We want a garden water toy for our online shop: a water blaster turret on a tripod. It runs off the garden hose and sweeps its jet from side to side by itself while kids shoot back at two targets on it. A target that is hit falls over and sends up its own jet, and a child stands it up again. We plan 100,000 a year at about $45, so it has to leave the factory under $10. Returns eat our margin. No side of the carton may be over 450 mm, it has to survive a 1 m drop, and parents must be able to put it together without tools.

It should sweep at least 50 degrees and reach 8 m at 2.5 bar, with that jet using no more than 8 litres a minute. It must work from 1.5 to 3.5 bar without falling over, and hold 8 bar without bursting. It takes a 3/4 inch garden hose thread and the usual 16 mm snap connector, and a child can shut the water off at the toy. Half a newton on a target should drop it. The front leg sets the aim higher or lower, and its setting has to hold 2.5 N·m. Keep it under 550 mm tall and 1.5 kg. It will live outside all summer, and kids will grab it and aim it by hand, so forcing it round mustn't break it.

The factory does injection and blow moulding, rubber, die casting, stamping, springs, machining, printing and electronics assembly. Hose fittings, seals and hardware come from the usual suppliers.

The designer's answer:

**What the hose gives us**

1. **A 2.5 mm jet.** At 2.5 bar water leaves at about 21 m/s (√(2p/ρ) = 22, less losses). Through 4.9 mm² that is 6.2 l/min and a recoil of 2.2 N. A 3.5 mm jet would double both. It would use 12 l/min and, as decision 7 shows, tip the toy. The head is built looking up by 20 degrees, which gives reach without a tilt joint.

**Making the head sweep itself**

2. **An impact sprinkler inside the head.** A motor needs batteries, a sealed box and a switch, all hard to fit under $10 and likely to come back wet. A water turbine needs a fine gear train that grit can stop. An impact drive needs one sprung arm. The jet enters an S-shaped spoon and throws the arm aside; the spring brings it back and its blow steps the head round.
   - Swivel drag is an estimated 44 N·mm at 2.5 bar.
   - The arm spring peaks at 23 N·mm (12 preload + 10 per radian × 1.13). It can't drag the head backward between blows, even at 1.5 bar, where the drag is still at least 26 (44 × 1.5 / 2.5).
   - At an estimated 13 blows a second and 1.5 degrees a blow, 60 degrees takes 3 s.

3. **A loose shell.** If a blow had to turn the whole head, the seal ring would twist and spring back. So the shell hangs on 6 mm pegs in 6.3 mm sockets, with 0.5 mm at each side. The light core steps first and the shell follows.

4. **Reversing with a lever and a pawl.** Near each end of the sweep a fixed tab pushes the trip lever over centre. A wire spring then snaps the pawl into or out of the arm's way. With the pawl in, the arm strikes it on the outward swing and drives the head back. The hard stop is separate: a dog on the neck meets a bulkhead in the shell at 32.5 degrees each way, so a child's hand can't force the trip lever against its own stops. Short of that, the swivel just slips.

5. **A plain swivel.** A 13.9 mm acetal spindle turns in an ASA sleeve, sealed by a rubber ring and a PTFE washer. A coil spring seats the seal with 9 N (1.4 N/mm × 6.5 mm), about three times the head's weight.

**Targets that are also taps**

6. **Each pod is a rotary valve on the crossbar's end.** A plunger valve would need a linkage and a force that a water pistol can't supply. Here the pod's sleeve turns on a greased spigot round one rubber port seal. Upright, the seal faces a blank wall; 90 degrees back, it faces the nozzle. Water pushes the sleeve sideways, not off the end.
   - The pod leans back with about 26 N·mm. Its leaf catch holds about 40 and the greased seal drags 20.
   - A hit must supply (40 + 20 − 26) / 137 mm = 0.25 N at the target's centre.
   - Past the catch, 26 against 20 carries the pod over. That margin is thin, and at the lowest aim the toy leans about 6 degrees forward, which eats into the 26.

**Standing up to recoil**

7. **Three legs at 120 degrees, ankles about 283 mm out.** The 2.5 mm jet tips with 0.26 N·m a bar, so 0.91 at 3.5 bar. The wet weight rights with about 1.7 N·m, and 1.3 with the front leg at its steepest. A 3.5 mm jet would tip with 1.8.

8. **A toothed front leg.** A friction joint slips when wet. A sprung acetal tooth in three notches, 10 degrees apart, moves the jet about 6 degrees up or down. The rear arms rest on solid stops.
   - The tooth's spring is 1.5 mm wire. In the same pocket, 1.3 mm wire would press 68 N on a crest and hold 2.8 N·m dry, but only 1.8 with slippery teeth, short of the 2.5 asked.
   - The thicker wire presses 122 N there, so it holds 1.8 × 122 / 68 = 3.2 with slippery teeth. Its shear stress is then about 900 MPa, half the tensile strength of spring-hard wire. Stainless coils can take a set from about a third, so it must be wound long and preset to its 10.8 mm free length.

**Pipes that are also the frame**

9. **No inner hoses.** Clamped tubing means more joints to leak and more handwork. The crossbar carries both pods and their water. At 8 bar its 1.95 mm wall sees 0.8 × 14.25 / 1.95 = 5.8 MPa, low for ASA. The 510 N of end thrust (0.8 × 638 mm²) spreads over about 1,500 mm² of bond.

10. **Breaking down for the carton.** The body twists into the hub, the head into the body, and legs and targets push in. Unlike lugs let each twist joint in one way only. The longest piece left is the crossbar with its pods, 393 mm.

**Materials and making**

At 100,000 a year, moulds pay for themselves. To save tools, both rear arms use the same two halves and both pods the same shell, base and face. Their sleeves are handed, and one target has a vented face.

- **ASA, moulded:** shell, hub, arms, pods and water body. It bonds well and stands sun better than ABS. The arm and head halves have 1.8 mm walls and part at their seams.
- **PP, moulded, in a UV grade:** legs, feet, targets, the pods' end caps, tank and handle, which take knocks or have to flex.
- **Acetal, moulded, in a UV grade:** spindle, nozzle body, impact arm, pawl, pins and catches, which slide or strike. The trip lever is PA6.
- **After moulding:** the hub's pivot holes are drilled in one jig; the inlet nut is drilled and tapped.
- **EPDM, pressed:** port seals.
- **Stainless wire:** two coil springs, a torsion spring and the toggle spring.
- **Bought:** ball valve, quick connector, hose and filter washers, O-rings, PTFE and steel washers, the arm's pin, a hooked plastic peg for the hose, loose in the carton, and 39 tapping screws of one diameter in two lengths.

There are no cables.

**Assembly**

1. Screw the arm halves together, the front pair round its tooth and spring. Pin the arms to the hub and the feet to the legs.
2. Bond the crossbar tubes to the manifold. Close the covers, then the inlet collar round its nut.
3. Grease spigots and seals. Slide on the pod sleeves, fit the stops, bond the nozzles and close the pods.
4. Stack the swivel and trip parts. Weld the jet into the nozzle body and fit the arm, then weld the body to the spindle and bond on the neck.
5. Close the head sides round core, tank, fin and handle. Snap on the front.
6. The buyer twists body and head home, pushes in legs and targets, screws on the valve and pegs down the hose.

For service, the filter lifts out once the valve is unscrewed, and the head twists off to reach the neck's ring. Once that joint has its catch, a screwdriver will have to open it first.

**Check against the brief**

- **Sweep, 50 degrees:** about 60 expected; to be tested.
- **Reach, 8 m at 2.5 bar:** over 9 m estimated; to be tested.
- **Water, 8 l/min:** met by calculation, 6.2. Each fallen pod's 3 mm jet wants about 9 more, so the main jet sags until it is reset.
- **Working from 1.5 to 3.5 bar:** to be tested. The return stroke will be slow at 1.5 bar if the swivel drags.
- **Not tipping at 3.5 bar:** met by calculation, 0.91 against 1.3 N·m, on level ground and with no pull from the hose. Above about 5 bar it tips in the steepest setting; there is no regulator or stake. The brief stops at 3.5 bar, so the leaflet tells buyers with a stronger supply to open the tap only partway. The peg pins the hose to the lawn behind the toy, to take its pull. Its grip on the hose is to be tested, as are that pull on paving, and slopes.
- **8 bar:** to be tested. The tubes' stress is low; the neck's lugs, the bonds and the welds are the places to watch.
- **Hose fittings and shut-off:** sizes met. The valve takes the 3/4 inch hose thread (27 mm, 11.5 an inch), the connector's nipple is 16 mm, and a quarter turn shuts the water off. Whether a child's hand can turn it is to be tested.
- **Target, 0.5 N:** 0.25 estimated; to be tested. A pod that loses its grease may not fall, nor may one at the lowest aim. I have to work out its lean there and the seal's drag at 3.5 bar, and move the pod's weight further back if it falls short.
- **Front leg, 2.5 N·m:** to be tested. I estimate 3.2 with slippery teeth and 5.0 dry (2.8 × 122 / 68). That makes the leg stiff to set: dry, it takes about 17 N at the foot, 0.29 m from the pivot.
- **Height, 550 mm:** met; 475 level, about 490 at the steepest setting.
- **Mass, 1.5 kg:** met by estimate. The pieces come to about 1.2 kg, over my own aim of 1.09.
- **Carton, 450 mm:** met for the longest piece; the packed layout is to be tested.
- **1 m drop:** to be tested.
- **No tools:** met; the buyer's step 6 is all twisting, pushing and screwing by hand.
- **Rough hands:** missed. A hard twist against the sweep stop is also how the head comes off, so a determined child can remove it. With the water on, it would fly off. Both twist joints need a catch that clicks in by hand and opens only with a screwdriver; the neck, the sweep stop, both joints and their catches then take the whole twist, to be tested. I still have to work out how hard a child can twist, how thick that makes each catch, and where it sits; the neck's must stay on the dry side of its ring.
- **Summer outdoors:** the springs are stainless, and the PP and acetal are UV grades; to be tested.
- **Under $10:** not costed; parts, moulding and labour have to be priced before release. The water drive, shared moulds, pipe-frame and single screw diameter serve it.

The model that follows has no joint catches and no hose peg yet. I won't release it until it has them.

design.py (build123d, millimetres) builds the pieces and their assembly, and ends with product, the parts list, where each made piece names the folder of its shop programs. Its other words: bodies: what moves as one, the first standing still; joins: how the copies of a body hold; joints: a tree, each at 0 in the pose drawn; stops: copies that meet at the end of a range; followers: pushed along until they touch; springs: their two ends; order: each copy with the way it comes from, and how far; show: about six seconds of the product at work; pushed: stays until it is moved on; limbs: a latch, tab or flap that bends as part of its piece; yearly: how many are made in a year; spec: the ratings, loads, sizes and flows of such a product; turn: leaves its place by turning; tools: tool points with their payload. Part 1 of 3:

FILE: design.py
"""Hose-fed water turret: an impact sprinkler in a blaster shell, two tipping targets, and a folding tripod."""
from functools import cache
from math import acos, asin, atan2, cos, degrees, hypot, radians, sin, sqrt, tan

from build123d import *


# ---- Mouldings. Each is drawn with its mould opening along its own z.
WALL, RIB = 1.8, 1.4
DRAFT, CORE_DRAFT = 1, 0.6
PLAY = 0.1  # a side, between mouldings that slip together
SCREW_D, SCREW_HEAD_D, PILOT_D, CLEAR_D = 2.9, 5.5, 2.4, 3.2  # tapping screws
BOSS_D, POST_D, WELL_D = 6, 9, 6  # the boss takes the thread, the post's well the head
SCREW_SEAT, BOSS_LAP, PILOT_DEPTH = 3, 1, 19  # from the seam

# ---- Skeleton
PIVOT_Z, BAR_Z, HEAD_Z = 187, 257, 369
PIVOT_R, POD_X = 41, 155
LEG_ANGLES = (-90, 30, 150)  # front, right rear, left rear
HEAD_YAW, HEAD_TILT, SWEEP = -6, 20, 60
SWEEP_STOP = SWEEP / 2 + 2.5  # hard stops lie just beyond the trip's tabs
POD_TIP = 90

# ---- Hub, from the height of the pivots
HUB_D, HUB_BOTTOM, HUB_TOP = 39.6, -15, 26
HUB_BORE, HUB_FLANGE = 35, 4
LUG_R, LUG_IN, LUG_OUT, LUG_ROOT = 13, 8.4, 12.5, 20.5
PIVOT_D, PIVOT_HEAD_D, PIVOT_PROUD, PIVOT_WEB = 9.6, 12, 1, 0.8
PLUG_D, PLUG_LENGTH = 28, 30
BAYONET_TURN, BAYONET_W, BAYONET_H, BAYONET_R = 45, (6, 9), 4, 16.9  # the rear lug is wider, so the body goes in one way only
CLICK_D, CLICK_R, CLICK_BEHIND = 3, 18, 2.6  # each lug's corner clicks 0.3 past its rib
NOTCH_PITCH, NOTCHES, NOTCH_R, CREST_R, RACK_HALF = 10, (-1, 0, 1), 20.3, 19, 6.5  # the front arm's detent rack
FOLD_RIB_IN, FOLD_RIB_OUT = 2.4, 5.4

# ---- Arms, from the pivot: x outward, y up
FRONT_LIFT, FRONT_SHORTER, FRONT_TRIM, FOLD = 2, 10, NOTCH_PITCH * NOTCHES[-1], 96
TONGUE_HALF = LUG_IN - 0.05
REAR_HEEL, FRONT_HEEL = (13, 5), (12, 7.2)  # top and bottom of the face with which a raised arm bears on the hub
NOSE_L, NOSE_HALF, PLUNGER_HALF, PLUNGER_IN, PLUNGER_OUT = 15.5, 11.2, 6.3, 1.4, 0.2  # the front arm's nose guides the detent plunger
TOOTH_RAMP, TOOTH_TIP_R = 43, 0.7
DETENT_D, DETENT_WIRE, DETENT_COILS, DETENT_FREE, DETENT_FITTED, DETENT_SEAT = 9, 1.5, 2.5, 10.8, 8.8, 6.8  # 84 N, and 122 on a crest
RAIL_START, RAIL_END, RAIL_IN, RAIL_OUT, RAIL_HALF = 15, 70, 7, 15, 10
WEB_END, WEB_HALF, WEB_SCREW = 32, 5.5, (23, 0)
KNEE = ((62, 18, 5), (74, 18, 8), (128, -8, 4), (113.7, -35, 4), (62, -19, 8))
KNEE_HALF, KNEE_BARRELS, KNEE_BARREL_D, KNEE_BARREL_HALF = 18, ((90.5, 5), (109, -3)), 19, 22
MOUTH, SOCKET_SLOPE = (120, -23), 28
TANG_HALF, TANG_LENGTH, TANG_BEARING, TANG_SLOT = 10, 30, 27, 6.6
TANG_KEY_H, TANG_KEY_HALF = 1.8, 1.5  # on top only, so a leg won't go in upside down
CLIP_LENGTH, CLIP_CATCH, CLIP_BARB, CLIP_PLAY, MOUTH_LIP = 51, 44, 1.4, 0.75, 6  # the clips stand clear, and take no load
CLIP_RAMP = 30  # a firm pull draws the leg out again
KNEE_SCREW, KNEE_SCREW_LEVEL, KNEE_RIM_W, KNEE_RIM_H = 12, 11, 5.5, 0.7

# ---- Legs, from the knee's mouth, and feet, from the ankle
LEG_SLOPE, LEG_DEPTH, LEG_HALF, LEG_WEB = 48, 24, 10.5, 0.9
REAR_ANKLE, FRONT_ANKLE, REAR_TOE, FRONT_TOE = 184, 188, 20, 19
LEG_RIBS, LEG_RIB_LEAN, LEG_BOLT, LEG_BOLT_D = (7, 47, 138), 15, 92.5, 15
CHEEK_IN, CHEEK_OUT, FORK_DEPTH, ANKLE_SEAT = 3.1, 7.5, 9, 7.6  # the screw's point ends 2 inside its boss
REAR_ROCK, FRONT_ROCK, ROCK_STOP_R = 10, 15, 11
SOLE, SOLE_HALF, SHIN_HALF = 3, 14, 11.5
REAR_SOLE, FRONT_SOLE = ((-14, 8), (-4, 0), (29, 0), (31, 9)), ((-13, 6), (0, 0), (27, 0), (35, 10))  # heights above the flat
REAR_SHIN, FRONT_SHIN = ((26, -4), (19, 4)), ((22, -2), (20, 3))

# ---- Centre body, from the middle of the crossbar
BOX_X, BOX_Z, BOX_HALF, BOX_BARREL_D, BOX_BARREL_HALF = 38.5, 20, 27, 12.4, 29.5
STUB_D, STUB_SCREW = 31, -60
PORT_D, PORT_TOP = 28, 32
PORT_BORE, PORT_FLOOR, PORT_CEILING, PORT_BEAD = 20.2, 12.2, 9, 0.3  # the neck's lugs turn under the ceiling, and click past its beads
NECK_STEM_D, NECK_LUG_R, NECK_LUG_W, NECK_LUG_H, NECK_TURN = 15.6, 9.7, (7, 9), 4, 60  # unlike lugs, so the head faces forward
NECK_RAMP_L, NECK_RAMP_H = 2.5, 0.9  # on each lug's leading edge: the turn draws the neck down onto its ring
NECK_RING, NECK_RING_CORD, RING_POCKET_D, RING_POCKET_H, NECK_GAP = 19.5, 2, 25.2, 1.2, 0.4  # the ring grips the neck, and is the click's spring too
CROSS_D, CROSS_BORE, CROSS_END, KEY_W, KEY_L = 31, 24.4, 36, 4, 5
TUBE_START, TUBE_END, TUBE_D, TUBE_BORE = 19, 114.5, 32.4, 28.5
INLET_D, INLET_BORE, INLET_FLANGE_D = 22, 16, 26
HOSE_THREAD_D, HOSE_PITCH, HOSE_TAP_DRILL = 27, 2.209, 24.8  # 3/4 inch garden hose thread, 11.5 an inch
HOSE_NIPPLE, HOSE_DEPTH = 14.3, 12.5  # its male end is 9/16 inch long, and its female end at most 17/32 deep
HOSE_WASHER = (16, 25.4, 2.4)  # 3 thick when free
COLLAR_START, COLLAR_END, COLLAR_D, COLLAR_NECK_D, COLLAR_ROLL = 42, 82, 37, 27, -22
COLLAR_EARS, EAR_H = ((47, 17.4), (74, 22.4)), 3
INLET_FACE = COLLAR_END - HOSE_DEPTH
NUT_START, NUT_END, NUT_D = INLET_FACE - 2.8, 80.2, 33
NUT_KEY_ALONG, NUT_KEY_ACROSS = (74, 77), (2, 11)  # its two keys show in the collar's windows
NUT_RECESS_D, NUT_RECESS = 27.1, 5.8  # unthreaded: it passes over the flange and centres the washer
VALVE_START, VALVE_Y, VALVE_END, VALVE_BORE, BALL_D, STEM_D = INLET_FACE + HOSE_WASHER[2], 118, 146, 11, 18, 7
VALVE_SHOULDER, VALVE_SEAT = VALVE_START + HOSE_NIPPLE, VALVE_END - HOSE_DEPTH

# ---- Pods, from the pod's middle on the crossbar's axis
POD_HALF, POD_FRONT, POD_REAR, POD_FLOOR, POD_WAIST, POD_TOP = 35.3, -37, 50, 28, 59.5, 90
POD_BULGE, POD_CORNER, POD_BAND = 2, 8, 5.5
WAIST_HALF, WAIST_FRONT, WAIST_REAR, POD_BOTTOM = 33.3, -28, 36, 26
POD_PANEL, POD_PANEL_LOW, POD_PANEL_HIGH, POD_SLOTS = (-19, 24), 46, 68.5, (-29, 37)
FACE_RIM, FACE_SEAT, FACE_H = 1.3, 4, 11
GROOVE_PITCH, GROOVE_W, GROOVE_L = 11.2, 3, 41
POD_SCREWS, POD_RIB_X = ((15, -19), (-10, 21)), 15
BELT_W, BELT_DEPTH = 17, 0.4
SLEEVE_D, SLEEVE_NOSE_D, SLEEVE_END, SLEEVE_COLLAR_D, SLEEVE_COLLAR = 22.5, 17, 18, 37, (-51, -34)
END_PLAY = 0.2  # at each end of the sleeve
JOURNAL_D, JOURNAL_BORE, JOURNAL_END = 17, 12.4, -11  # it carries the pod, and is greased like the spigot
SPIGOT_D, SPIGOT_BORE, SPIGOT_KEY_L, SPIGOT_FLAT = 11.2, 4.8, 2.5, 4  # slim, so that its seal drags little
DOG_R, DOG_L, DOG_ANGLE = 14.3, 3, 30  # two dogs on the tube's shoulder end the pod's swing both ways
POD_PORT_D, SEAL_D, SEAL_FLOOR, SEAL_SQUEEZE, SEAL_TAB = 3.2, 5.6, 3.4, 0.4, (8.6, 1.8)
STOP_D, STOP_T, LEAF_W, LEAF_T, CATCH_R, CATCH_LIFT = 16, 4.5, 5, 0.9, (20, 23), 1.4  # the catch that holds a pod upright
POD_NOZZLE_D, POD_NOZZLE_BASE, POD_NOZZLE_TOP, POD_JET_D = 15.4, 23, 28.5, 3
POD_PLUG_D, POD_PLUG_END = 10, 11.4
CAP_D, CAP_H, CAP_BARB, CAP_BARB_W = 41, 8, 0.6, 7
TARGET_Y, TARGET_Z, TARGET_AF, TARGET_LIP, TARGET_DEPTH = 52, 137, 92, 7, 11
TARGET_TOOTH_W, TARGET_TOOTH_R, TARGET_RING_D, TARGET_HUB_D = 17, 34, 60, 13
TARGET_FACE_H, TARGET_FACE_SEAT = 7, 3.5
TARGET_POST = 6.7  # where the face's screw boss meets the cup
STEM_HALF, STEM_DEPTH, SOCKET_TOP = 9, 10, 90.2

# ---- Neck and swivel, heights above the floor
NECK_D, NECK_BORE, NECK_FLAT, NECK_FLAT_Z, NECK_FLAT_ANGLE = 27.4, 12, 12.5, (307, 323), 28
NECK_STEM_BORE = 10  # its wall carries the lugs
NECK_BOTTOM, NECK_TOP = BAR_Z + PORT_TOP + NECK_GAP, 331
SWEEP_DOG_W, SWEEP_DOG_R, SWEEP_DOG_Z = 7, 20.5, (317, 323)  # the neck's hard stop
BEARING_D, BEARING_BOTTOM, BEARING_TOP, BEARING_FLANGE_D, BEARING_FLANGE = 20.6, 309, 342, 29, 2.5
SPINDLE_D, SPINDLE_BORE, SPINDLE_FLANGE_D, SPINDLE_TOP = 13.9, 8.2, 18, 354
SPINDLE_FLANGE, DRIVE_SLOT_W, DRIVE_SLOT_H = 3.5, 2.5, 1.5  # the spin welder's driver enters the slots
MELT, WELD_LEAD, FLASH_TRAP = 0.15, 4, 0.8  # a shear weld's interference a side, the plain guide before it, and the room for its flash
SWIVEL_WASHER, SWIVEL_RING_H, THRUST_WASHER = (14, 18, 1), 1.75, (13.5, 22, 1)
PRELOAD_D, PRELOAD_WIRE, PRELOAD_COILS, PRELOAD_FREE = 21.5, 1.4, 3, 16  # 9 N, three times the head's weight
STOP_COLLAR_D, STOP_COLLAR_Z, STOP_TAB_R, STOP_TAB_H, STOP_TAB_ANGLE = 30.6, 323.5, (22, 28.5), 3, 10
STOP_SEAT_D, STOP_KEY_W, STOP_TAB_TOP = 25, 4, 342.5  # the tabs reach up to just under the trip bracket

# ---- Impact sprinkler, from where the jet's axis meets the sweep axis
BRACKET_Z, BRACKET_T, BRACKET_KEY = -25, 3, (13, 19, 1.5)
RISER_D, RISER_BORE, FRAME_HALF = 16.5, 9.4, 4.5
FRAME = ((6, -22), (29, -22, 5), (29, -8, 6), (27, -2, 6), (27, 38, 6), (20, 49, 4), (3, 48.5), (3, 41.2), (17, 41, 3), (17, 3, 5), (6, 3))
FRAME_FRONT, CORE_PEGS, CORE_PEG_D, CORE_PEG_L = 17, ((23, -15), (14, 45)), 6, 6
# The shell hangs on tapered pegs with 2 degrees of lost motion each way: a blow steps the light core alone, and the shell follows
CORE_PEG_DRAFT, CORE_PEG_BORE, CORE_PEG_PLAY, CORE_END_PLAY, CORE_POST_D = 3, 3, 0.15, 0.5, 9
JET_D, JET_SEAT, JET_SEAT_R, JET_TIP, JET_FEED, JET_HEX = 2.5, (10, 16), (3.3, 6.3), 22, 5.4, 9
PIN_D, PIN_L, PIN_KNURL_L, PIN_BOTTOM, PIN_BOSS_TOP, BRIDGE_Z = 4, 40, 7, 9, 15, 39
SMALL_WASHER, LARGE_WASHER = (4.3, 9, 0.8), (3.2, 20, 1)
ARM_Z, ARM_T, ARM_HUB_D, ARM_SWING = 17, 2.5, 8, 65
ARM_BEAM = ((-9, 0), (-9, -17, 4), (-4, -33, 8), (2, -41, 8), (2, -58.5, 3), (18.3, -58.5, 1), (21.5, -47, 12), (14, -33, 6), (7, -22, 8), (7, 0))
ARM_TAIL, WEIGHT_ENDS = ((-FRAME_HALF, 3), (-FRAME_HALF, 30), (-18, 27, 6), (-27, 16, 3), (-7, -1)), (-5, 15)
KNIFE_CENTRE, KNIFE_R, KNIFE_BOX = (22, -12.5), 26.8, (-3, 6, -35, -24)  # the first vane turns the jet 54 degrees outward
BOWL_CENTRE, BOWL_R, BOWL_BOX = (0.5, -49), 17.5, (4, 24, -57.5, -35.5)  # the second turns it back, 29 degrees inward, and out of the muzzle
SPOON_FLOOR, SPOON_ROOF = -3.5, 6  # square to the jet
STRIKER_R, STRIKER_ANGLE, STRIKER_ARC, STRIKER_H = 43, -4.6, 52, 20  # it meets the pawl after 10 degrees of swing
COIL_R, COIL_WIRE, COIL_TURNS, COIL_PITCH, COIL_LEGS, COIL_PRELOAD, COIL_POST = 4.9, 0.7, 7, 2.55, (16, 21), 70, 13
TRIP_R, TRIP_ANGLE, TRIP_T, TRIP_THROW, PAWL_THROW = 35, -32, 3, 25, 8
TRIP_LEAD = 3  # the head turns on so far past the lever's dead centre, through play and friction, before the lever snaps over
FINGER_R, FINGER_D, FINGER_L, FINGER_DRAFT = 10, 4.6, 38, 1.2
LEVER_Z = BRACKET_T + TRIP_T + PLAY
LEVER_EYE, PAWL_EYE, EYE_D, PAWL_HOOK, HOOK_D, HOOK_H, PAWL_HALF = 8, 20, 1, 28, 6, 24, 3
TOGGLE_WIRE, TOGGLE_ARM, TOGGLE_LEG, TOGGLE_BEND, TOGGLE_PRELOAD = 0.6, 12, 4, 1.3, 8

# ---- Head shell, tilted with the jet: x rearward, y up, z across
SHELL_MID, DECK, SHELL_FRONT, SHELL_BLEND = 5.5, 56, -68, 3
# rows: distance from the seam, front, rear, half height, front chamfer, rear chamfer
SHELL_ROWS = ((0, SHELL_FRONT, 46, DECK - SHELL_MID, 2, 4), (28, -67.5, 45.5, 50, 2, 4))
FLAT_SIDE_ROWS = (*SHELL_ROWS, (38, -67, 43, 45, 21, 14), (49, -38, 18, 17, 3, 3))
DEEP_SIDE_ROWS = (*SHELL_ROWS, (39, -67, 43, 46, 16, 11), (52, -58, 39, 41, 21, 18), (73, -32, 22, 20, 18, 17))
TAIL = ((30, 55.7, 0), (112, 55.7, 0), (112, 51, 0), (46, 4, 0), (30, 4, 0), (110, 51.5, 14), (110, 55.45, 14),
        (30, 55.2, 28), (72, 55.2, 28), (72, 40, 28), (46, 18, 28), (30, 18, 28))
BELLY = ((10, -38, 0), (45.5, -38, 0), (43, -51, 0), (14, -44, 0), (10, -38, 25), (44.5, -38, 25), (42, -50.5, 17), (14, -43.5, 24))
SHELL_BARRELS, SHELL_BARREL_Y, SHELL_BARREL_D, SHELL_BARREL_HALF = (-61, 38), 43, 12.6, 42
FLAT_WINDOWS, DEEP_WINDOWS = (-21, 5, 17.5, 35, -37, -54), (-18, 8, 22, 35, -33, -50)  # short: x, x, y, y; long: rear, front
BADGE = (25, 12.5)
HEAD_SCREWS = ((-48, 47), (-48, -36), (37.5, -22), (26, 46), (94, 47))
FRONT_PORT_HALF, FRONT_PORT_Y = 22, 30
SADDLE_X, SADDLE_T, SADDLE_TOP, SADDLE_GAP = 27.5, 3.5, -39.3, 0.5  # the bulkhead behind the neck
NECK_GAP_REAR = 21  # behind it the floor closes in on the neck, and hands the hard stop's side thrust straight back to it
FLAT_NECK_GAP = ((-17, 0), (-17, 11, 3), (-3, 13, 6), (8, 20, 10), (NECK_GAP_REAR, 20, 3), (NECK_GAP_REAR, 0))
DEEP_NECK_GAP = ((-19, 0), (-15, 24, 8), (-2, 33, 8), (NECK_GAP_REAR, 33, 3), (NECK_GAP_REAR, 0))
STRAPS, STRAP_T, TANK_R, TANK_WALL = ((-6, 22), (36, 62)), 2.5, 25.5, 1.5
TANK = ((0, -65), (12, -63, 6), (17, -57, 4), (17, -52), (16, -50.5), (19, -48, 2), (19, -43), (18.2, -42), (TANK_R, -29, 12),
        (TANK_R, 70, 14), (17, 85, 12), (0, 88))
FIN = ((-70, DECK + PLAY), (-70, 67, 2), (-66, 70), (-69, 89, 3), (-44, 90, 4), (-29, 80), (-34, DECK + PLAY))
FIN_HALF, FIN_FOOT = 2, (-57, -39)
HANDLE_SEAT = DECK + TANK_R + STRAP_T + 0.4
HANDLE_BAR = ((-6, HANDLE_SEAT), (1, HANDLE_SEAT), (1, 79), (-4, 79), (-4, 73), (18, 73), (18, HANDLE_SEAT), (25, HANDLE_SEAT), (25, 89), (80, 114, 3),
              (85, 122, 4), (77, 128, 4))
HANDLE_SLOT, HANDLE_HALF, GRIP_HALF = (1, 18), 6.5, 8
GRIP = ((64, 113, 4), (73, 105, 6), (75, 97, 5), (82, 93, 6), (84, 85, 5), (91, 81, 6), (93, 73, 5), (100, 69, 6), (104, 58, 4), (125, 58, 4), (81, 123, 4))
GRIP_DIMPLES, HANDLE_SCREW, HANDLE_SCREW_LEVEL = ((80.5, 105), (89.5, 93), (98.5, 81), (107.5, 69)), (77.5, 116), 1.2
HANDLE_FOOT = ((84, 53, 3), (106, 53), (106, 64), (120, 64), (131, 48, 4), (108, 34, 6), (84, 41, 4))
PANEL_W, PANEL_H, PANEL_DEPTH, SEAM_W, SEAM_DEPTH = 76, 100, 11, 1, 0.3
HOOK_X, HOOK_W, HOOK_BARB, SPRAY_HOLE_D = 13, 8, 0.8, 38
MUZZLE_W, MUZZLE_H, MUZZLE_DEPTH, MUZZLE_TIP, MUZZLE_BORE = 62, 90, 10, 34.5, 25.5
MUZZLE_SCREWS, SIGHT_Y, MUZZLE_NOTCH_W, MUZZLE_NOTCH_DEPTH = ((-14, 17), (14, 17), (0, -33)), 24.5, 7, 4.5


# ======== Sketches

def outline(*corners):
    """A sketch through corners (x, y); a third number rounds that corner."""
    points = [corner[:2] for corner in corners]
    clockwise = sum((x1 - x0) * (y1 + y0) for (x0, y0), (x1, y1) in zip(points, points[1:] + points[:1])) > 0
    face = Face(Wire.make_polygon(points[::-1] if clockwise else points))
    for x, y, *radius in corners:
        if radius and radius[0]:
            face = face.fillet_2d(radius[0], [face.vertices().sort_by_distance((x, y, 0))[0]])
    return face


def oblong(x0, x1, y0, y1, radius=0):
    return outline((x0, y0, radius), (x1, y0, radius), (x1, y1, radius), (x0, y1, radius))


def disc(d, x=0, y=0):
    return Face(Wire.make_circle(d / 2, Plane((x, y, 0))))


def regular(sides, across_flats, radius=0):
    return outline(*[(*polar(across_flats / 2 / cos(radians(180 / sides)), (k + 0.5) * 360 / sides), radius) for k in range(sides)])


def strip(points, width, radius=0):
    """A round-ended band along points, its bends rounded by radius."""
    path = Wire.make_polygon(points, close=False)
    for point in points[1:-1] if radius else ():
        path = path.fillet_2d(radius, [path.vertices().sort_by_distance((*point, 0))[0]])
    return Face(path.offset_2d(width / 2))


def stadium(width, height):
    return strip([(0, (width - height) / 2), (0, (height - width) / 2)], width)


def inset(face, by):
    return Face(face.outer_wire().offset_2d(-by, kind=Kind.INTERSECTION)) if by else face


def polar(r, angle):
    return r * cos(radians(angle)), r * sin(radians(angle))


def spun(xy, angle):
    return tuple((spin(angle) * Pos(*xy)).position)[:2]


def sector(r0, r1, start, end):
    wedge = outline((0, 0), *[polar(3 * r1, angle) for angle in (start, (start + end) / 2, end)])
    return ((disc(2 * r1) - disc(2 * r0)) & wedge).face()


def spin(angle):
    return Rot(0, 0, angle)


def taper(length):
    """What a core or a peg loses in diameter over length."""
    return 2 * length * tan(radians(CORE_DRAFT))


# ======== Features of a moulding; they work on the open BuildPart

ALONG_X, ALONG_Y = Plane.YZ, Plane((0, 0, 0), x_dir=(-1, 0, 0), z_dir=(0, 1, 0))
UP, DOWN = (0, 0, 1), (0, 0, -1)
CORES = []  # every hollow in the order of cutting, with the way that its steel draws out


def faces_of(sketch):
    return [face for item in (sketch if isinstance(sketch, (list, tuple)) else [sketch]) for face in item.faces()]


def drafted(face, z0, z1, draft=DRAFT, edge=0):
    """A prism that has the sketch's size at z0 and narrows toward z1, where edge rounds it."""
    way = Vector(0, 0, 1 if z1 > z0 else -1)
    solid = Solid.extrude(Pos(0, 0, z0) * face, (0, 0, z1 - z0))
    if draft:
        solid = solid.draft([f for f in solid.faces() if abs(f.normal_at().Z) < 0.5], Plane((0, 0, z0), z_dir=way), draft)
    return solid.fillet(edge, solid.faces().sort_by(Axis((0, 0, 0), way))[-1].edges()) if edge > 0.2 else solid


def revolved(profile, on=Plane.XY, arc=360):
    """A profile of (r, z) turned about the plane's normal."""
    return on * Solid.revolve(Plane.XZ * outline(*profile), arc, Axis.Z)


def to_axis(profile):
    return [(0, profile[0][1]), *profile, (0, profile[-1][1])]


def pad(sketch, z0, z1, draft=DRAFT, edge=0, within=None):
    solids = [drafted(face, z0, z1, draft, edge) for face in faces_of(sketch)]
    add([part for solid in solids for part in (solid & within).solids()] if within else solids)


def pad_both(sketch, half, draft=CORE_DRAFT, edge=0, within=None):
    for side in (1, -1):
        pad(sketch, 0, side * half, draft, edge, within)


def turned(profile, on=Plane.XY, arc=360):
    add(revolved(profile, on, arc))


def core_out(tools, way):
    solids = [solid for tool in (tools if isinstance(tools, list) else [tools]) for solid in tool.solids()]
    CORES.extend((solid, Vector(way)) for solid in solids)
    add(solids, mode=Mode.SUBTRACT)


def pocket(sketch, mouth, floor, draft=CORE_DRAFT, edge=0, on=Plane.XY):
    core_out([on * drafted(face, mouth, floor, draft, edge) for face in faces_of(sketch)], on.z_dir * (1 if mouth > floor else -1))


def bore(profile, on=Plane.XY):
    """A round hollow; its profile of (r, z) runs from the mouth inward."""
    core_out(revolved(to_axis(profile), on), on.z_dir * (1 if profile[0][1] > profile[-1][1] else -1))


def channel(profile, on):
    """Half a round hollow, lying in the seam."""
    core_out(revolved(to_axis(profile), on, 180), DOWN)


def recess(sketch, z0, z1, draft=0):
    """A shallow cut in a face that is already drawn the same way."""
    add([drafted(face, z0, z1, draft) for face in faces_of(sketch)], mode=Mode.SUBTRACT)


def stack(layers, wall=0):
    """The body of a half shell from layers (sketch, height, edge radius), or the room inside its wall."""
    solids = [drafted(inset(face, wall), 0, height - wall, DRAFT, edge - wall) for face, height, edge in layers]
    return solids[0] + solids[1:]


def slotted_head(x, y, z, d, angle=50):
    """A moulded mock screw head in the face at z."""
    groove = disc(d) - (disc(d - 2.2) - oblong(-d, d, -0.7, 0.7))
    recess([Pos(x, y) * spin(angle) * face for face in groove.faces()], z, z - 0.8 * (1 if z > 0 else -1))


def screw_posts(places, top, within=None, level=0):
    """The side from which the screws go in: a post with a well, which ends at level and is recessed there for the boss."""
    seat = level + SCREW_SEAT
    pad([disc(POST_D, *p) for p in places], level, top, -CORE_DRAFT, within=within)
    pocket([disc(WELL_D + taper(top + 2 - seat), *p) for p in places], top + 2, seat)
    pocket([disc(BOSS_D + 2 * PLAY, *p) for p in places], level, level + BOSS_LAP + PLAY, 0)
    pocket([disc(CLEAR_D, *p) for p in places], level, seat, 0)


def screw_bosses(places, top, depth, within=None, level=0):
    """The side that takes the thread; each boss reaches over the seam into its post."""
    tip = -level - BOSS_LAP
    pad([disc(BOSS_D, *p) for p in places], 0, tip, CORE_DRAFT)
    pad([disc(BOSS_D, *p) for p in places], 0, top, -CORE_DRAFT, within=within)
    pocket([disc(PILOT_D, *p) for p in places], tip, min(depth, PILOT_DEPTH - level))


def other_hand(shape):
    with BuildPart() as part:
        mirror(shape, about=Plane.XY)
    return part.part


# ======== Tripod

def lug_reach(radius, width):
    """How far a square-ended lug may stand out, for its corners to lie on that radius."""
    return sqrt(radius ** 2 - width ** 2 / 4)


def hub_blank():
    flange_z = HUB_TOP - HUB_FLANGE
    underside = (spin(-FOLD) * Pos(RAIL_START, -RAIL_OUT)).position.Y - 0.04  # where a folded arm's lower rail meets the ribs in its fork
    with BuildPart() as hub:
        pad(disc(HUB_D), 0, HUB_TOP, CORE_DRAFT, 1)
        pad(disc(HUB_D), 0, HUB_BOTTOM, CORE_DRAFT, 1)
        side_view = Plane.XZ * drafted(strip([(0, 0), (PIVOT_R, 0)], 2 * LUG_R), -2 * LUG_OUT, 2 * LUG_OUT, 0)
        reach = PIVOT_R + LUG_R + 1
        clevis = oblong(12, reach, -LUG_OUT, LUG_OUT) - oblong(LUG_ROOT, reach + 1, -LUG_IN, LUG_IN)
        for angle in LEG_ANGLES:
            pad_both(spin(angle) * clevis, LUG_R + 1, within=spin(angle) * side_view)
        # Detent rack in the front fork: V notches between blunt crests
        front_fork, flank = spin(LEG_ANGLES[0]) * Pos(PIVOT_R, 0), (NOTCH_R - CREST_R) / tan(radians(TOOTH_RAMP))
        aims = [180 + FRONT_LIFT + k * NOTCH_PITCH for k in NOTCHES]
        teeth = [spun(p, aim) for aim in aims for p in ((CREST_R, -flank), (NOTCH_R, 0), (CREST_R, flank))]
        rack = outline((-22.5, 6.2), (-LUG_ROOT - 0.1, 6.2), polar(CREST_R, aims[0] - 6), *teeth, polar(CREST_R, aims[-1] + 6),
                       (-LUG_ROOT - 0.1, -7.5), (-22.5, -7.5))
        add(front_fork * (Plane.XZ * drafted(rack, -LUG_IN, LUG_IN, 0) & ALONG_X * drafted(oblong(-RACK_HALF, RACK_HALF, -30, 30), -23, 0)))
        # Folding stops; those in the front fork are cut back for the arm's nose
        cut_back = Plane.XZ * drafted(outline((-22.5, -6), (-18.6, -6), (-15, -12.4), (-15, underside), (-22.5, underside)), -LUG_IN, LUG_IN, 0)
        for s in (1, -1):
            add(front_fork * (cut_back & ALONG_X * drafted(oblong(s * FOLD_RIB_IN, s * FOLD_RIB_OUT, -30, 30), -23, 0)))
            pad([spin(a) * Pos(PIVOT_R, 0) * oblong(-22.5, -14.2, s * FOLD_RIB_IN, s * FOLD_RIB_OUT) for a in LEG_ANGLES[1:]], 0, underside, CORE_DRAFT)
        # Bayonet socket: a flange with two notches, stop ribs and a click rib for each lug
        lugs = list(zip((270, 90), BAYONET_W))
        pocket(disc(HUB_BORE + 0.2), HUB_BOTTOM, flange_z)
        pad([spin(a + quarter) * oblong(PLUG_D / 2 + PLAY, HUB_BORE / 2 + 0.3, -w / 2 - PLAY - 2, -w / 2 - PLAY) for a, w in lugs for quarter in (0, 90)],
            flange_z + 1, 4, CORE_DRAFT)
        pad([disc(CLICK_D, *polar(CLICK_R, a + degrees(asin(w / 2 / BAYONET_R)) + CLICK_BEHIND)) for a, w in lugs],
            flange_z + 1, flange_z - BAYONET_H - 2, CORE_DRAFT)
        notches = [spin(a + BAYONET_TURN) * oblong(10, lug_reach(BAYONET_R, w) + 0.3, -w / 2 - 0.4, w / 2 + 0.4, 0.6) for a, w in lugs]
        pocket(disc(PLUG_D + 2 * PLAY + 0.1) + notches, HUB_TOP, flange_z)
        bore([(PLUG_D / 2 + 0.7, HUB_TOP), (PLUG_D / 2, HUB_TOP - 0.7)])
    return hub.part


def make_hub():
    with BuildPart() as hub:
        add(hub_blank())
        # Slides draw only square to each other, so the pivot holes are drilled and countersunk in one jig
        sink = (PIVOT_HEAD_D - PIVOT_D) / 2
        hole = [(PIVOT_HEAD_D / 2, LUG_OUT), (PIVOT_D / 2, LUG_OUT - sink), (PIVOT_D / 2, sink - LUG_OUT), (PIVOT_HEAD_D / 2, -LUG_OUT)]
        add([spin(a) * Pos(PIVOT_R, 0) * revolved(to_axis(hole), Plane.XZ) for a in LEG_ANGLES], mode=Mode.SUBTRACT)
    return hub.part


def make_pivot_pin():
    r, sink = PIVOT_D / 2 - 0.05, (PIVOT_HEAD_D - PIVOT_D) / 2
    face, end = LUG_OUT + PIVOT_PROUD, sink + 0.6 - LUG_OUT
    with BuildPart() as pin:
        turned(to_axis([(PIVOT_HEAD_D / 2, face), (PIVOT_HEAD_D / 2, LUG_OUT), (r, LUG_OUT - sink - 0.05), (r, end + 0.4), (r - 0.4, end)]), ALONG_X)
        bore([(7, face + 1), (7, face), (3.8, face), (3.3, face - 0.5), (3.15, PIVOT_WEB)], ALONG_X)
        bore([(6, end - 1), (6, end), (3.35, end), (3.25, PIVOT_WEB - 2), (CLEAR_D / 2, PIVOT_WEB - 2), (CLEAR_D / 2, PIVOT_WEB)], ALONG_X)
    return pin.part


def make_pivot_cap():
    sink, tip = (PIVOT_HEAD_D - PIVOT_D) / 2, PIVOT_WEB - 2.6 + LUG_OUT
    with BuildPart() as cap:
        turned(to_axis([(PIVOT_HEAD_D / 2, -PIVOT_PROUD), (PIVOT_HEAD_D / 2, 0), (PIVOT_D / 2, sink), (3.28, sink), (3.18, tip - 0.4), (2.8, tip)]))
        pocket(disc(PILOT_D), tip, 1.6)
        pocket(spin(50) * oblong(-5, 5, -0.8, 0.8), -PIVOT_PROUD, 0.2, 0)
    return cap.part


def socket_place(shorter):
    return Pos(MOUTH[0] - shorter, MOUTH[1]) * spin(-SOCKET_SLOPE)


def arm_screws(shorter):
    return [WEB_SCREW, tuple((socket_place(shorter) * Pos(-KNEE_SCREW, 0)).position)[:2]]


def arm_half(front, screw_side):
    shorter = FRONT_SHORTER if front else 0
    knee, socket = Pos(-shorter, 0), socket_place(shorter)
    heel = [spun((-LUG_ROOT, y), -FRONT_LIFT - FRONT_TRIM) for y in FRONT_HEEL] if front else [(-LUG_ROOT, y) for y in REAR_HEEL]
    nose = [*heel, (-NOSE_L, NOSE_HALF - 1.7), (-NOSE_L, -NOSE_HALF, 3), (0, -NOSE_HALF)] if front else [*heel, (-5, -6)]
    tongue = disc(2 * LUG_R - 0.2) + outline((RAIL_START + 5, LUG_R), *nose, (RAIL_START + 5, -LUG_R + 1))
    layers = [(tongue.face(), TONGUE_HALF, 0),
              (oblong(RAIL_START, WEB_END, -RAIL_OUT + 2, RAIL_OUT - 2), WEB_HALF, 0),
              *[(oblong(RAIL_START, RAIL_END - shorter, s * RAIL_IN, s * RAIL_OUT), RAIL_HALF, 2.5) for s in (1, -1)],
              (knee * outline(*KNEE), KNEE_HALF, 3),
              *[(knee * disc(KNEE_BARREL_D, *p), KNEE_BARREL_HALF, 1.5) for p in KNEE_BARRELS]]
    mid_wall = stack(layers, WALL / 2)
    web_screw, knee_screw = arm_screws(shorter)
    with BuildPart() as half:
        add(stack(layers))
        pad(disc(POST_D + 0.6, *web_screw), WEB_HALF - 1, RAIL_HALF - 1)
        rim = inset(knee * outline(*KNEE), -KNEE_RIM_H) & socket * oblong(-KNEE_RIM_W, -1, -30, 30)
        pad(rim, 0, KNEE_HALF + (KNEE_RIM_H if front else 0), edge=1)
        core_out(stack(layers, WALL), DOWN)
        for x, y in KNEE_BARRELS:
            slotted_head(x - shorter, y, KNEE_BARREL_HALF, 12)
        # Pivot bush
        pad(disc(PIVOT_D + 2 * WALL), 0, TONGUE_HALF - 1, -CORE_DRAFT)
        if front:  # the detent spring's seat, and the plunger's window
            pad(oblong(-DETENT_SEAT, WALL - DETENT_SEAT, -PLUNGER_HALF, PLUNGER_HALF), 0, TONGUE_HALF - 1, -CORE_DRAFT)
            pocket(oblong(-NOSE_L - 1, WALL + 1 - NOSE_L, -PLUNGER_HALF - PLAY, PLUNGER_HALF + PLAY), 0, PLUNGER_HALF + 2 * PLAY)
        pocket(disc(PIVOT_D + 0.35), 0, TONGUE_HALF + 1)
        # Leg socket: the tang bears on thick lips at the mouth, and on a cross rib and a post further in; its clips catch behind a second rib
        clip_half = TANG_SLOT / 2 + WALL + CLIP_PLAY
        ribs = [*[oblong(-MOUTH_LIP, -0.5, s * (TANG_HALF - 2), s * 20) for s in (1, -1)], oblong(-TANG_BEARING - WALL, -TANG_BEARING, -22, TANG_HALF + 4),
                oblong(0.4 - CLIP_CATCH, 0.4 + WALL - CLIP_CATCH, -clip_half - 6, clip_half + 6)]
        pad([socket * rib for rib in ribs], 0, KNEE_BARREL_HALF, -CORE_DRAFT, within=mid_wall)
        pocket(socket * oblong(-TANG_LENGTH - 1, 2, -TANG_HALF - 0.2, TANG_HALF + 0.2), 0, LEG_HALF + 0.15)
        pocket(socket * oblong(-MOUTH_LIP - 1, 2, TANG_HALF - 1, TANG_HALF + TANG_KEY_H + 0.4), 0, TANG_KEY_HALF + 0.3)
        pocket(socket * oblong(-CLIP_CATCH - 1, 4 - CLIP_CATCH, -clip_half, clip_half), 0, LEG_HALF + 0.15)
        pad(socket * disc(BOSS_D, 3 - TANG_BEARING), 0, KNEE_HALF - 1, -CORE_DRAFT)
        pocket(socket * disc(3.2, 3 - TANG_BEARING), 0, LEG_HALF)
        # The lower rail's root is filled where it meets the folding stop, and a box of ribs leads both rails into the knee
        pad(oblong(RAIL_START - 6, RAIL_START + 4, -RAIL_OUT, -RAIL_IN + 0.3), 0, RAIL_HALF, -CORE_DRAFT, within=mid_wall)
        gusset = oblong(0.5, 8.5, -RAIL_IN - WALL, RAIL_IN + WALL) - oblong(0, 8.5 - RIB, -RAIL_IN, RAIL_IN)
        pad(knee * Pos(KNEE[0][0], 0) * gusset, 0, KNEE_HALF - 1, -CORE_DRAFT, within=mid_wall)
        if screw_side:
            screw_posts([web_screw], RAIL_HALF - 1.5)
            screw_posts([knee_screw], KNEE_HALF - 1, level=KNEE_SCREW_LEVEL)
        else:
            screw_bosses([web_screw], WEB_HALF, RAIL_HALF - 2.5)
            pocket(disc(4.6, *web_screw), RAIL_HALF - 1, RAIL_HALF - 2.6, 0)
            screw_bosses([knee_screw], KNEE_HALF - 1, KNEE_HALF - WALL, level=KNEE_SCREW_LEVEL)
    return half.part


def make_front_arm_screw_half():
    return arm_half(front=True, screw_side=True)


def make_front_arm_boss_half():
    return other_hand(arm_half(front=True, screw_side=False))


def make_rear_arm_screw_half():
    return arm_half(front=False, screw_side=True)


def make_rear_arm_boss_half():
    return other_hand(arm_half(front=False, screw_side=False))


def make_detent_plunger():
    """Its tooth points along -x; its legs straddle the spring and are guided on the pivot's bush, and their shoulders keep it in the nose."""
    front, floor, shoulder, step = -NOSE_L - WALL, -DETENT_SEAT - DETENT_FITTED, WALL + PLUNGER_OUT - NOSE_L, -DETENT_SEAT - PLUNGER_IN
    outer, fork, pocket_half = NOSE_HALF - WALL - 2 * PLAY, PIVOT_D / 2 + WALL + PLAY, DETENT_D / 2 + 0.2
    side = [(front, (NOTCH_R + front - 0.03) / tan(radians(TOOTH_RAMP))), (front, PLUNGER_HALF), (shoulder, PLUNGER_HALF), (shoulder, outer, 1.2),
            (1.5, outer), (1.5, fork), (step, fork), (step, pocket_half), (floor, pocket_half)]
    with BuildPart() as plunger:
        pad_both(outline((0.03 - NOTCH_R, 0, TOOTH_TIP_R), *side, *[(x, -y, *radius) for x, y, *radius in side[::-1]]), PLUNGER_HALF)
    return plunger.part


def coil_spring(outer_d, wire, fitted):
    return washer(outer_d - 2 * wire, outer_d, fitted)


def make_detent_spring():
    return coil_spring(DETENT_D, DETENT_WIRE, DETENT_FITTED)


def leg(ankle, toe, toe_radius):
    half, crank = LEG_DEPTH / 2, spin(LEG_SLOPE - SOCKET_SLOPE)
    lean, end = half * tan(radians(LEG_SLOPE - SOCKET_SLOPE)), ankle + toe
    beam = outline((-lean, half), (lean, -half), (end, -half, toe_radius), (end, half, toe_radius))
    slot = strip([(-2 * CLIP_LENGTH, 0), (-KNEE_SCREW, 0)], TANG_SLOT)  # lets the knee's posts by, and the clips spring
    clip = TANG_SLOT / 2 + WALL
    foot_x, crest_x = ((CLIP_PLAY - height) / tan(radians(CLIP_RAMP)) - CLIP_CATCH for height in (0, CLIP_BARB))
    prong = [(1, TANG_HALF), (1.5 - TANG_LENGTH, TANG_HALF), (-TANG_LENGTH, TANG_HALF - 1), (-TANG_LENGTH, clip + 1.1), (foot_x + 0.3, clip),
             (crest_x + 0.3, clip + CLIP_BARB), (crest_x - 0.5, clip + CLIP_BARB), (-CLIP_LENGTH, clip - 0.6)]
    tang = outline(*prong, *[(x, -y) for x, y in prong[::-1]]) - slot
    ribs = [Pos(x, 0) * spin(-LEG_RIB_LEAN) * oblong(-RIB / 2, RIB / 2, -LEG_DEPTH, LEG_DEPTH) for x in LEG_RIBS]
    cheek = inset(beam, WALL / 2) & (disc(LEG_DEPTH + 2, ankle) + oblong(ankle, end + 1, -half - 2, half + 2))
    with BuildPart() as part:
        pad_both(beam + crank * tang, LEG_HALF)
        pad_both(crank * oblong(1 - TANG_BEARING, 0.5, TANG_HALF - 1, TANG_HALF + TANG_KEY_H), TANG_KEY_HALF, 0)
        for s in (1, -1):
            recess([inset(beam, WALL) - ribs, crank * (oblong(WALL - TANG_LENGTH, -WALL, 2.2 - TANG_HALF, TANG_HALF - 2.2) - inset(slot, -2))],
                   s * LEG_HALF, s * LEG_WEB, CORE_DRAFT)
            pad(cheek, 0, s * CHEEK_OUT)
            pad(disc(POST_D + 1, ankle), s * CHEEK_IN, s * LEG_HALF)
            pad(disc(LEG_BOLT_D, LEG_BOLT), 0, s * (LEG_WEB + 1.2))
            slotted_head(LEG_BOLT, 0, s * (LEG_WEB + 1.2), LEG_BOLT_D - 2.5, 100)
        pocket(disc(WELL_D + 0.2, ankle), LEG_HALF, ANKLE_SEAT)
        pocket(disc(CLEAR_D, ankle), ANKLE_SEAT, 0, 0)
        pocket(disc(PILOT_D, ankle), -LEG_HALF, 0)
        fork = CHEEK_IN + taper(toe) / 2
        pocket(oblong(-half - 2, half + 2, -fork, fork), end + 1, ankle - FORK_DEPTH, on=ALONG_X)
    return part.part


def make_front_leg():
    return leg(FRONT_ANKLE, FRONT_TOE, LEG_DEPTH / 2 - 0.5)


def make_rear_leg():
    return leg(REAR_ANKLE, REAR_TOE, 2.5)


def leg_place(shorter):
    return Pos(MOUTH[0] - shorter, MOUTH[1]) * spin(-LEG_SLOPE)


def ankle_point(lift, shorter, ankle):
    return (spin(lift) * leg_place(shorter) * Pos(ankle, 0)).position


def foot(lift, shorter, ankle, sole, shin, rock):
    flat = SOLE / 2 - PIVOT_Z - ankle_point(lift, shorter, ankle).Y
    heel, toe = sole[0][0], sole[-1][0]
    footprint = outline((heel - 2, -SOLE_HALF - 1, 11), (toe + 3, -SOLE_HALF - 1, 5), (toe + 3, SOLE_HALF + 1, 5), (heel - 2, SOLE_HALF + 1, 11))
    plan = Plane.XZ * drafted(footprint, -60, 60, 0)
    spread = rock + degrees(acos(FORK_DEPTH / ROCK_STOP_R))
    stops = [polar(ROCK_STOP_R, 180 - LEG_SLOPE + lift + s * spread) for s in (-1, 1)]
    shin_foot = (shin[0][0] + 1, flat + 0.5)
    with BuildPart() as part:
        pad_both(strip([(x, flat + y) for x, y in sole], SOLE, 5), SOLE_HALF, within=plan)
        pad_both(strip([shin_foot, *shin], SOLE, 5), SHIN_HALF, edge=1)
        pad_both(outline(*stops, (sole[1][0] + 2, flat), shin_foot, shin[0]), SOLE / 2, 0)
        pad_both(disc(8), CHEEK_IN - 0.35)
        for s in (1, -1):
            pocket(disc(CLEAR_D), s * CHEEK_IN, 0, 0)
    return part.part


def make_front_foot():
    return foot(FRONT_LIFT, FRONT_SHORTER, FRONT_ANKLE, FRONT_SOLE, FRONT_SHIN, FRONT_ROCK)


def make_rear_foot():
    return foot(0, 0, REAR_ANKLE, REAR_SOLE, REAR_SHIN, REAR_ROCK)


# ======== Centre body and inlet

def port_r(z):
    return (PORT_BORE - taper(PORT_TOP - z)) / 2


def make_manifold():
    seat = (TUBE_BORE - 0.08) / 2
    arm = [(CROSS_D / 2, TUBE_START - 0.3), (seat, TUBE_START), (seat - taper(CROSS_END - TUBE_START) / 2, CROSS_END - 0.5), (seat - 0.7, CROSS_END)]
    with BuildPart() as manifold:
        turned(to_axis([(r, -x) for r, x in arm[::-1]] + arm), ALONG_X)
        turned(to_axis([(INLET_D / 2, 0), (INLET_D / 2, INLET_FACE - 4), (INLET_FLANGE_D / 2, INLET_FACE - 3), (INLET_FLANGE_D / 2, INLET_FACE)]), ALONG_Y)
        pad(disc(PORT_D), 0, PORT_TOP, CORE_DRAFT)
        pad([oblong(s * (TUBE_START - 2), s * (TUBE_START + KEY_L - 0.2), PLAY - KEY_W / 2, KEY_W / 2 - PLAY) for s in (1, -1)], 13, TUBE_D / 2 - 0.3)
        # Bayonet port: the ring's pocket, the guide, and two notches through the ceiling
        floor, lug_bottom = PORT_TOP - RING_POCKET_H, PORT_CEILING - NECK_LUG_H
        bore([(RING_POCKET_D / 2, PORT_TOP), (RING_POCKET_D / 2, floor), (port_r(floor) + 0.3, floor), (port_r(floor), floor - 0.3),
              (port_r(PORT_FLOOR), PORT_FLOOR)])
        passage = drafted(disc(NECK_STEM_D + 0.4), PORT_FLOOR, lug_bottom, CORE_DRAFT)
        core_out(passage, UP)
        pocket([spin(a + NECK_TURN) * oblong(0, PORT_BORE, -w / 2 - 0.3, w / 2 + 0.3) & disc(2 * port_r(PORT_FLOOR)) for a, w in zip((0, 180), NECK_LUG_W)],
               PORT_FLOOR, lug_bottom + 1)
        bore([(15, INLET_FACE + 1), (15, INLET_FACE), (INLET_BORE / 2 + 0.4, INLET_FACE), (INLET_BORE / 2 - 0.3, 6)], ALONG_Y)
        # Each cross core leaves a flat ceiling for a lug, with a stop before it and a bead behind it
        cross = revolved(to_axis([(16, CROSS_END + 1), (16, CROSS_END), (CROSS_BORE / 2, CROSS_END), ((CROSS_BORE - taper(CROSS_END)) / 2, 0)]), ALONG_X)
        for angle, w in zip((0, 180), NECK_LUG_W):
            z, stop, bead = PORT_CEILING - PLAY, -w / 2, w / 2 + PLAY
            ceiling = outline((stop - 3, CROSS_D), (stop - 2.5, lug_bottom + 1), (stop, lug_bottom + 1), (stop, z), (bead, z), (bead + 0.5, z - PORT_BEAD),
                              (bead + 0.9, z - PORT_BEAD), (bead + 1.8, z), (CROSS_D, z), (CROSS_D, CROSS_D))
            core_out(spin(angle) * (cross - ALONG_X * drafted(ceiling, 0, NECK_LUG_R + 2, CORE_DRAFT) - passage), (*polar(1, angle), 0))
    return manifold.part


BOX_CORNERS = [(sx * BOX_X, sy * BOX_Z) for sx in (1, -1) for sy in (1, -1)]

def centre_cover(rear):
    shoulder = PIVOT_Z + HUB_TOP - BAR_Z
    bottom, lug_top, lug_w = shoulder - PLUG_LENGTH, shoulder - HUB_FLANGE - PLAY, BAYONET_W[rear]
    box = oblong(-BOX_X, BOX_X, -BOX_Z - 0.5, BOX_Z + 0.5)
    stub = [(STUB_D / 2, -BOX_Z + 1), (STUB_D / 2, shoulder), (PLUG_D / 2, shoulder - 0.05), (PLUG_D / 2, bottom + 1.5), (PLUG_D / 2 - 1, bottom)]
    plug = revolved(to_axis([(PLUG_D / 2 - 1, 0), (PLUG_D / 2 - 1, bottom)]), ALONG_Y)
    with BuildPart() as cover:
        pad(box, 0, BOX_HALF, edge=2)
        turned(to_axis(stub), ALONG_Y, 180)
        pad(oblong(-lug_w / 2, lug_w / 2, lug_top - BAYONET_H, lug_top, 0.6), PLUG_D / 2 - 1.5, lug_reach(BAYONET_R, lug_w), CORE_DRAFT, 0.4)
        if rear:
            pad(disc(INLET_FLANGE_D + 5), BOX_HALF - 1, COLLAR_START - 1)
        pad([disc(BOX_BARREL_D, *p) for p in BOX_CORNERS], 0, BOX_BARREL_HALF, CORE_DRAFT, 1)
        pocket(inset(box, WALL), 0, BOX_HALF - WALL, DRAFT)
        channel([(STUB_D / 2 - WALL, -BOX_Z + 2), (STUB_D / 2 - WALL, shoulder + 4), (PLUG_D / 2 - WALL, shoulder + 1), (PLUG_D / 2 - WALL, bottom - 1)], ALONG_Y)
        channel([(PORT_D / 2 - 0.1, BOX_Z - 3), (PORT_D / 2 - 0.1, BOX_Z + 2)], ALONG_Y)
        # Bulkheads and a gusset lead the stub's load into the manifold
        pad([oblong(s * (PORT_D / 2 + 0.45), s * (PORT_D / 2 + 0.45 + RIB), -BOX_Z, BOX_Z) for s in (1, -1)], 0, BOX_HALF - 1, -CORE_DRAFT)
        pad(oblong(-RIB / 2, RIB / 2, -BOX_Z, -INLET_FLANGE_D / 2 - 0.8), STUB_D / 2 - WALL / 2, BOX_HALF - 1, -CORE_DRAFT)
        channel([(CROSS_D / 2 + 0.03, -TUBE_START), (CROSS_D / 2 + 0.03, TUBE_START)], ALONG_X)
        if rear:
            pocket(disc(INLET_FLANGE_D + 1), BOX_HALF - 3, COLLAR_START)
            screw_posts(BOX_CORNERS, BOX_BARREL_HALF - 1)
            screw_posts([(0, STUB_SCREW)], PLUG_D / 2, plug)
        else:
            screw_bosses(BOX_CORNERS, BOX_HALF, 1)
            for corner in BOX_CORNERS:  # a stepped pin cores the barrel
                bore([(CLEAR_D / 2 + 0.1, -BOSS_LAP), (CLEAR_D / 2, 5.5), (PILOT_D / 2, 6.5),
                      ((PILOT_D - taper(PILOT_DEPTH)) / 2, PILOT_DEPTH + 6.5)], Plane((*corner, 0)))
            screw_bosses([(0, STUB_SCREW)], PLUG_D / 2, PLUG_D / 2 - 3, plug)
            for x, y in BOX_CORNERS:
                slotted_head(x, y, BOX_BARREL_HALF, 8.5, 60)
        tube_r = (TUBE_D - taper(BOX_X - SCREW_SEAT - 3 - TUBE_START)) / 2 + 0.03
        channel([(tube_r, -BOX_X - 10), (tube_r, BOX_X + 10)], ALONG_X)
    return cover.part


def make_front_cover():
    return centre_cover(rear=False)


def make_rear_cover():
    return centre_cover(rear=True)


def make_inlet_collar_half():
    """One side's ears take the screws' heads, the other's their threads, so two like halves close round the nut."""
    hook, room = INLET_FACE - 4, NUT_D / 2 + 0.15
    with BuildPart() as half:
        turned(to_axis([(INLET_D / 2, COLLAR_START - 0.6), (COLLAR_NECK_D / 2, COLLAR_START + 1), (COLLAR_NECK_D / 2, 52), (COLLAR_D / 2, 58, 2),
                        (COLLAR_D / 2, COLLAR_END - 1), (COLLAR_D / 2 - 1.5, COLLAR_END - 0.3), (HOSE_THREAD_D / 2, COLLAR_END)]), ALONG_X, 180)
        for x, y in COLLAR_EARS:
            pad([strip([(x, s * (y - 6)), (x, s * y)], 8) for s in (1, -1)], 0, EAR_H, 0)
            pad(disc(BOSS_D + 0.4, x, -y), 0, 7.5)
        channel([(INLET_D / 2 + PLAY, COLLAR_START - 1), (INLET_D / 2 + PLAY, 53), (room - 0.4, 58.5), (room - 0.4, hook - 3), (INLET_D / 2 + PLAY, hook - 2.5),
                 (INLET_D / 2 + PLAY, hook + 0.05), (INLET_FLANGE_D / 2 + PLAY, hook + 1.05), (room, NUT_START), (room, NUT_END + PLAY),
                 (HOSE_THREAD_D / 2 + 0.4, NUT_END + 3 * PLAY), (HOSE_THREAD_D / 2 + 0.4, COLLAR_END + 1)], ALONG_X)
        pocket([inset(oblong(*NUT_KEY_ALONG, *NUT_KEY_ACROSS), -0.15), oblong(52.5, 54.5, -6, 2)], 9, COLLAR_D / 2 + 1, 0)
        pocket([disc(CLEAR_D, x, y) for x, y in COLLAR_EARS], 0, EAR_H + 1, 0)
        pocket([disc(PILOT_D, x, -y) for x, y in COLLAR_EARS], 0, 8)
    return half.part


def make_inlet_nut():
    length, (parting, key_end) = NUT_END - NUT_START, (x - NUT_START for x in NUT_KEY_ALONG)
    key = (oblong(*NUT_KEY_ACROSS, 0, COLLAR_D) & disc(COLLAR_D - 0.8)).face()
    with BuildPart() as nut:
        for end in (0, length):
            pad(disc(NUT_D), parting, end, CORE_DRAFT)
        pad([key, spin(180) * key], parting, key_end, 0)
        bore([(HOSE_THREAD_D / 2 + 0.6, length), (HOSE_THREAD_D / 2, length - 0.6), (HOSE_THREAD_D / 2, NUT_RECESS)])
        pocket(disc(NUT_RECESS_D + taper(NUT_RECESS)), 0, NUT_RECESS)
    return nut.part


def make_valve_body():
    y = -VALVE_Y
    with BuildPart() as body:
        turned(to_axis([(HOSE_THREAD_D / 2 - 1, VALVE_START + y), (HOSE_THREAD_D / 2, VALVE_START + 1 + y), (HOSE_THREAD_D / 2, VALVE_SHOULDER + y),
                        (16, VALVE_SHOULDER + y, 1), (16, -11, 2), (12, -9), (12, 9), (17, 11, 2), (17, VALVE_END + y, 1)]), ALONG_Y)
        flutes = [disc(5, *polar(17.4, a)) for a in range(15, 360, 30)]
        add([ALONG_Y * drafted(f, VALVE_SHOULDER + 2 + y, -9, 0) for f in flutes], mode=Mode.SUBTRACT)
        add([ALONG_Y * drafted(disc(10, *polar(20.3, a)), 9, VALVE_END + y - 3, 0) for a in range(30, 360, 60)], mode=Mode.SUBTRACT)
        pad(disc(14), 0, 18, 0)
        pad(oblong(0, 8, -8, 0) & (disc(14) - disc(STEM_D + 3)), 18, 20, 0)
        bore([(9.5, VALVE_START + y), (9.5, -16), (VALVE_BORE / 2, -11), (VALVE_BORE / 2, VALVE_SEAT + y), (HOSE_THREAD_D / 2, VALVE_SEAT + y),
              (HOSE_THREAD_D / 2, VALVE_END + y)], ALONG_Y)
        Sphere(BALL_D / 2 + 0.02, mode=Mode.SUBTRACT)
        recess(disc(STEM_D + 0.04), 0, 21)
    return body.part


def make_valve_lever():
    with BuildPart() as lever:
        Sphere(BALL_D / 2)
        pad(disc(STEM_D), 0, 21, 0)
        pad(disc(15) + outline((-6.5, 0), (6.5, 0), (4, 28, 2), (-4, 28, 2)), 20.2, 24.5, 0, 0.8)
        pad(oblong(-8, 0, -8, 8) & (disc(14) - disc(STEM_D + 3)), 18.2, 20.5, 0)
        screw_head = disc(5) - (oblong(-1.8, 1.8, -0.4, 0.4) + oblong(-0.4, 0.4, -1.8, 1.8))
        recess([outline((-3.5, 8), (3.5, 8), (2.2, 25), (-2.2, 25)), disc(6.5) - screw_head], 24.5, 23.8)
        add(ALONG_Y * drafted(disc(VALVE_BORE), -BALL_D, BALL_D, 0), mode=Mode.SUBTRACT)
    return lever.part


def make_quick_connector():
    """3/4 inch garden hose thread to the usual 16 mm snap nipple."""
    r = HOSE_THREAD_D / 2
    with BuildPart() as connector:
        turned(to_axis([(r - 1, 0), (r, 1), (r, HOSE_NIPPLE), (16, HOSE_NIPPLE), (16, 17, 1), (8, 19), (8, 30), (6, 30), (6, 33), (8, 33), (8, 38), (7.2, 38.5),
                        (8, 40, 1), (7.2, 41.5), (7.9, 42), (7, 46)]))
        pad(regular(6, 22), 17, 26, 0)
        bore([(9.5, 0), (9.5, 15), (4.6, 19), (4.6, 46)])
    return connector.part


# ======== Crossbar and pods

def journal_r(x):
    return (JOURNAL_D - taper(POD_X + x - TUBE_END)) / 2


def spigot_r(x):
    return (SPIGOT_D - taper(x - JOURNAL_END)) / 2


def spigot_key(play=0):
    """The flatted end on which the pod stop sits."""
    return disc(2 * (spigot_r(SLEEVE_END) + play)) - oblong(-SPIGOT_D, SPIGOT_D, SPIGOT_FLAT + play, SPIGOT_D)


def seal_plan(tight=0):
    length, width = SEAL_TAB
    return disc(SEAL_D + tight) + oblong(-width / 2, width / 2, -length / 2, length / 2, 0.5)


def make_crossbar_tube():
    length, pod = TUBE_END - TUBE_START, POD_X - TUBE_START
    step, tip = pod + JOURNAL_END, pod + SLEEVE_END + END_PLAY + SPIGOT_KEY_L
    with BuildPart() as tube:
        turned(to_axis([(TUBE_D / 2, 0), ((TUBE_D - taper(length)) / 2, length, 0.8), (JOURNAL_D / 2, length), (journal_r(JOURNAL_END), step, 0.5),
                        (SPIGOT_D / 2, step), (spigot_r(tip - pod), tip - 0.5), (spigot_r(tip - pod) - 0.4, tip)]))
        pad([sector(JOURNAL_D / 2 - 1, DOG_R, a - DOG_ANGLE / 2, a + DOG_ANGLE / 2) for a in (90, 270)], length, length + DOG_L, 0)
        recess(oblong(-SPIGOT_D, SPIGOT_D, SPIGOT_FLAT, SPIGOT_D), tip, tip - SPIGOT_KEY_L)
        pocket(Pos(0, pod) * seal_plan(), SPIGOT_D / 2 + 0.5, SEAL_FLOOR, 0, on=ALONG_Y)
        pocket(disc(POD_PORT_D, 0, pod), SEAL_FLOOR, 1, 0, on=ALONG_Y)
        pocket(oblong(-KEY_W / 2, KEY_W / 2, TUBE_BORE / 2 - 1, TUBE_D / 2 + 1), 0, KEY_L)
        bore([(TUBE_BORE / 2, 0), ((TUBE_BORE - taper(length)) / 2, length - 2.4, 1), (JOURNAL_BORE / 2, length - 2.4, 1),
              ((JOURNAL_BORE - taper(step - length)) / 2, step - 2.4, 1), (SPIGOT_BORE / 2, step - 2.4, 1), (SPIGOT_BORE / 2 - 0.25, tip - 10.5)])
        pocket(disc(PILOT_D), tip, tip - 8.5)
    return tube.part
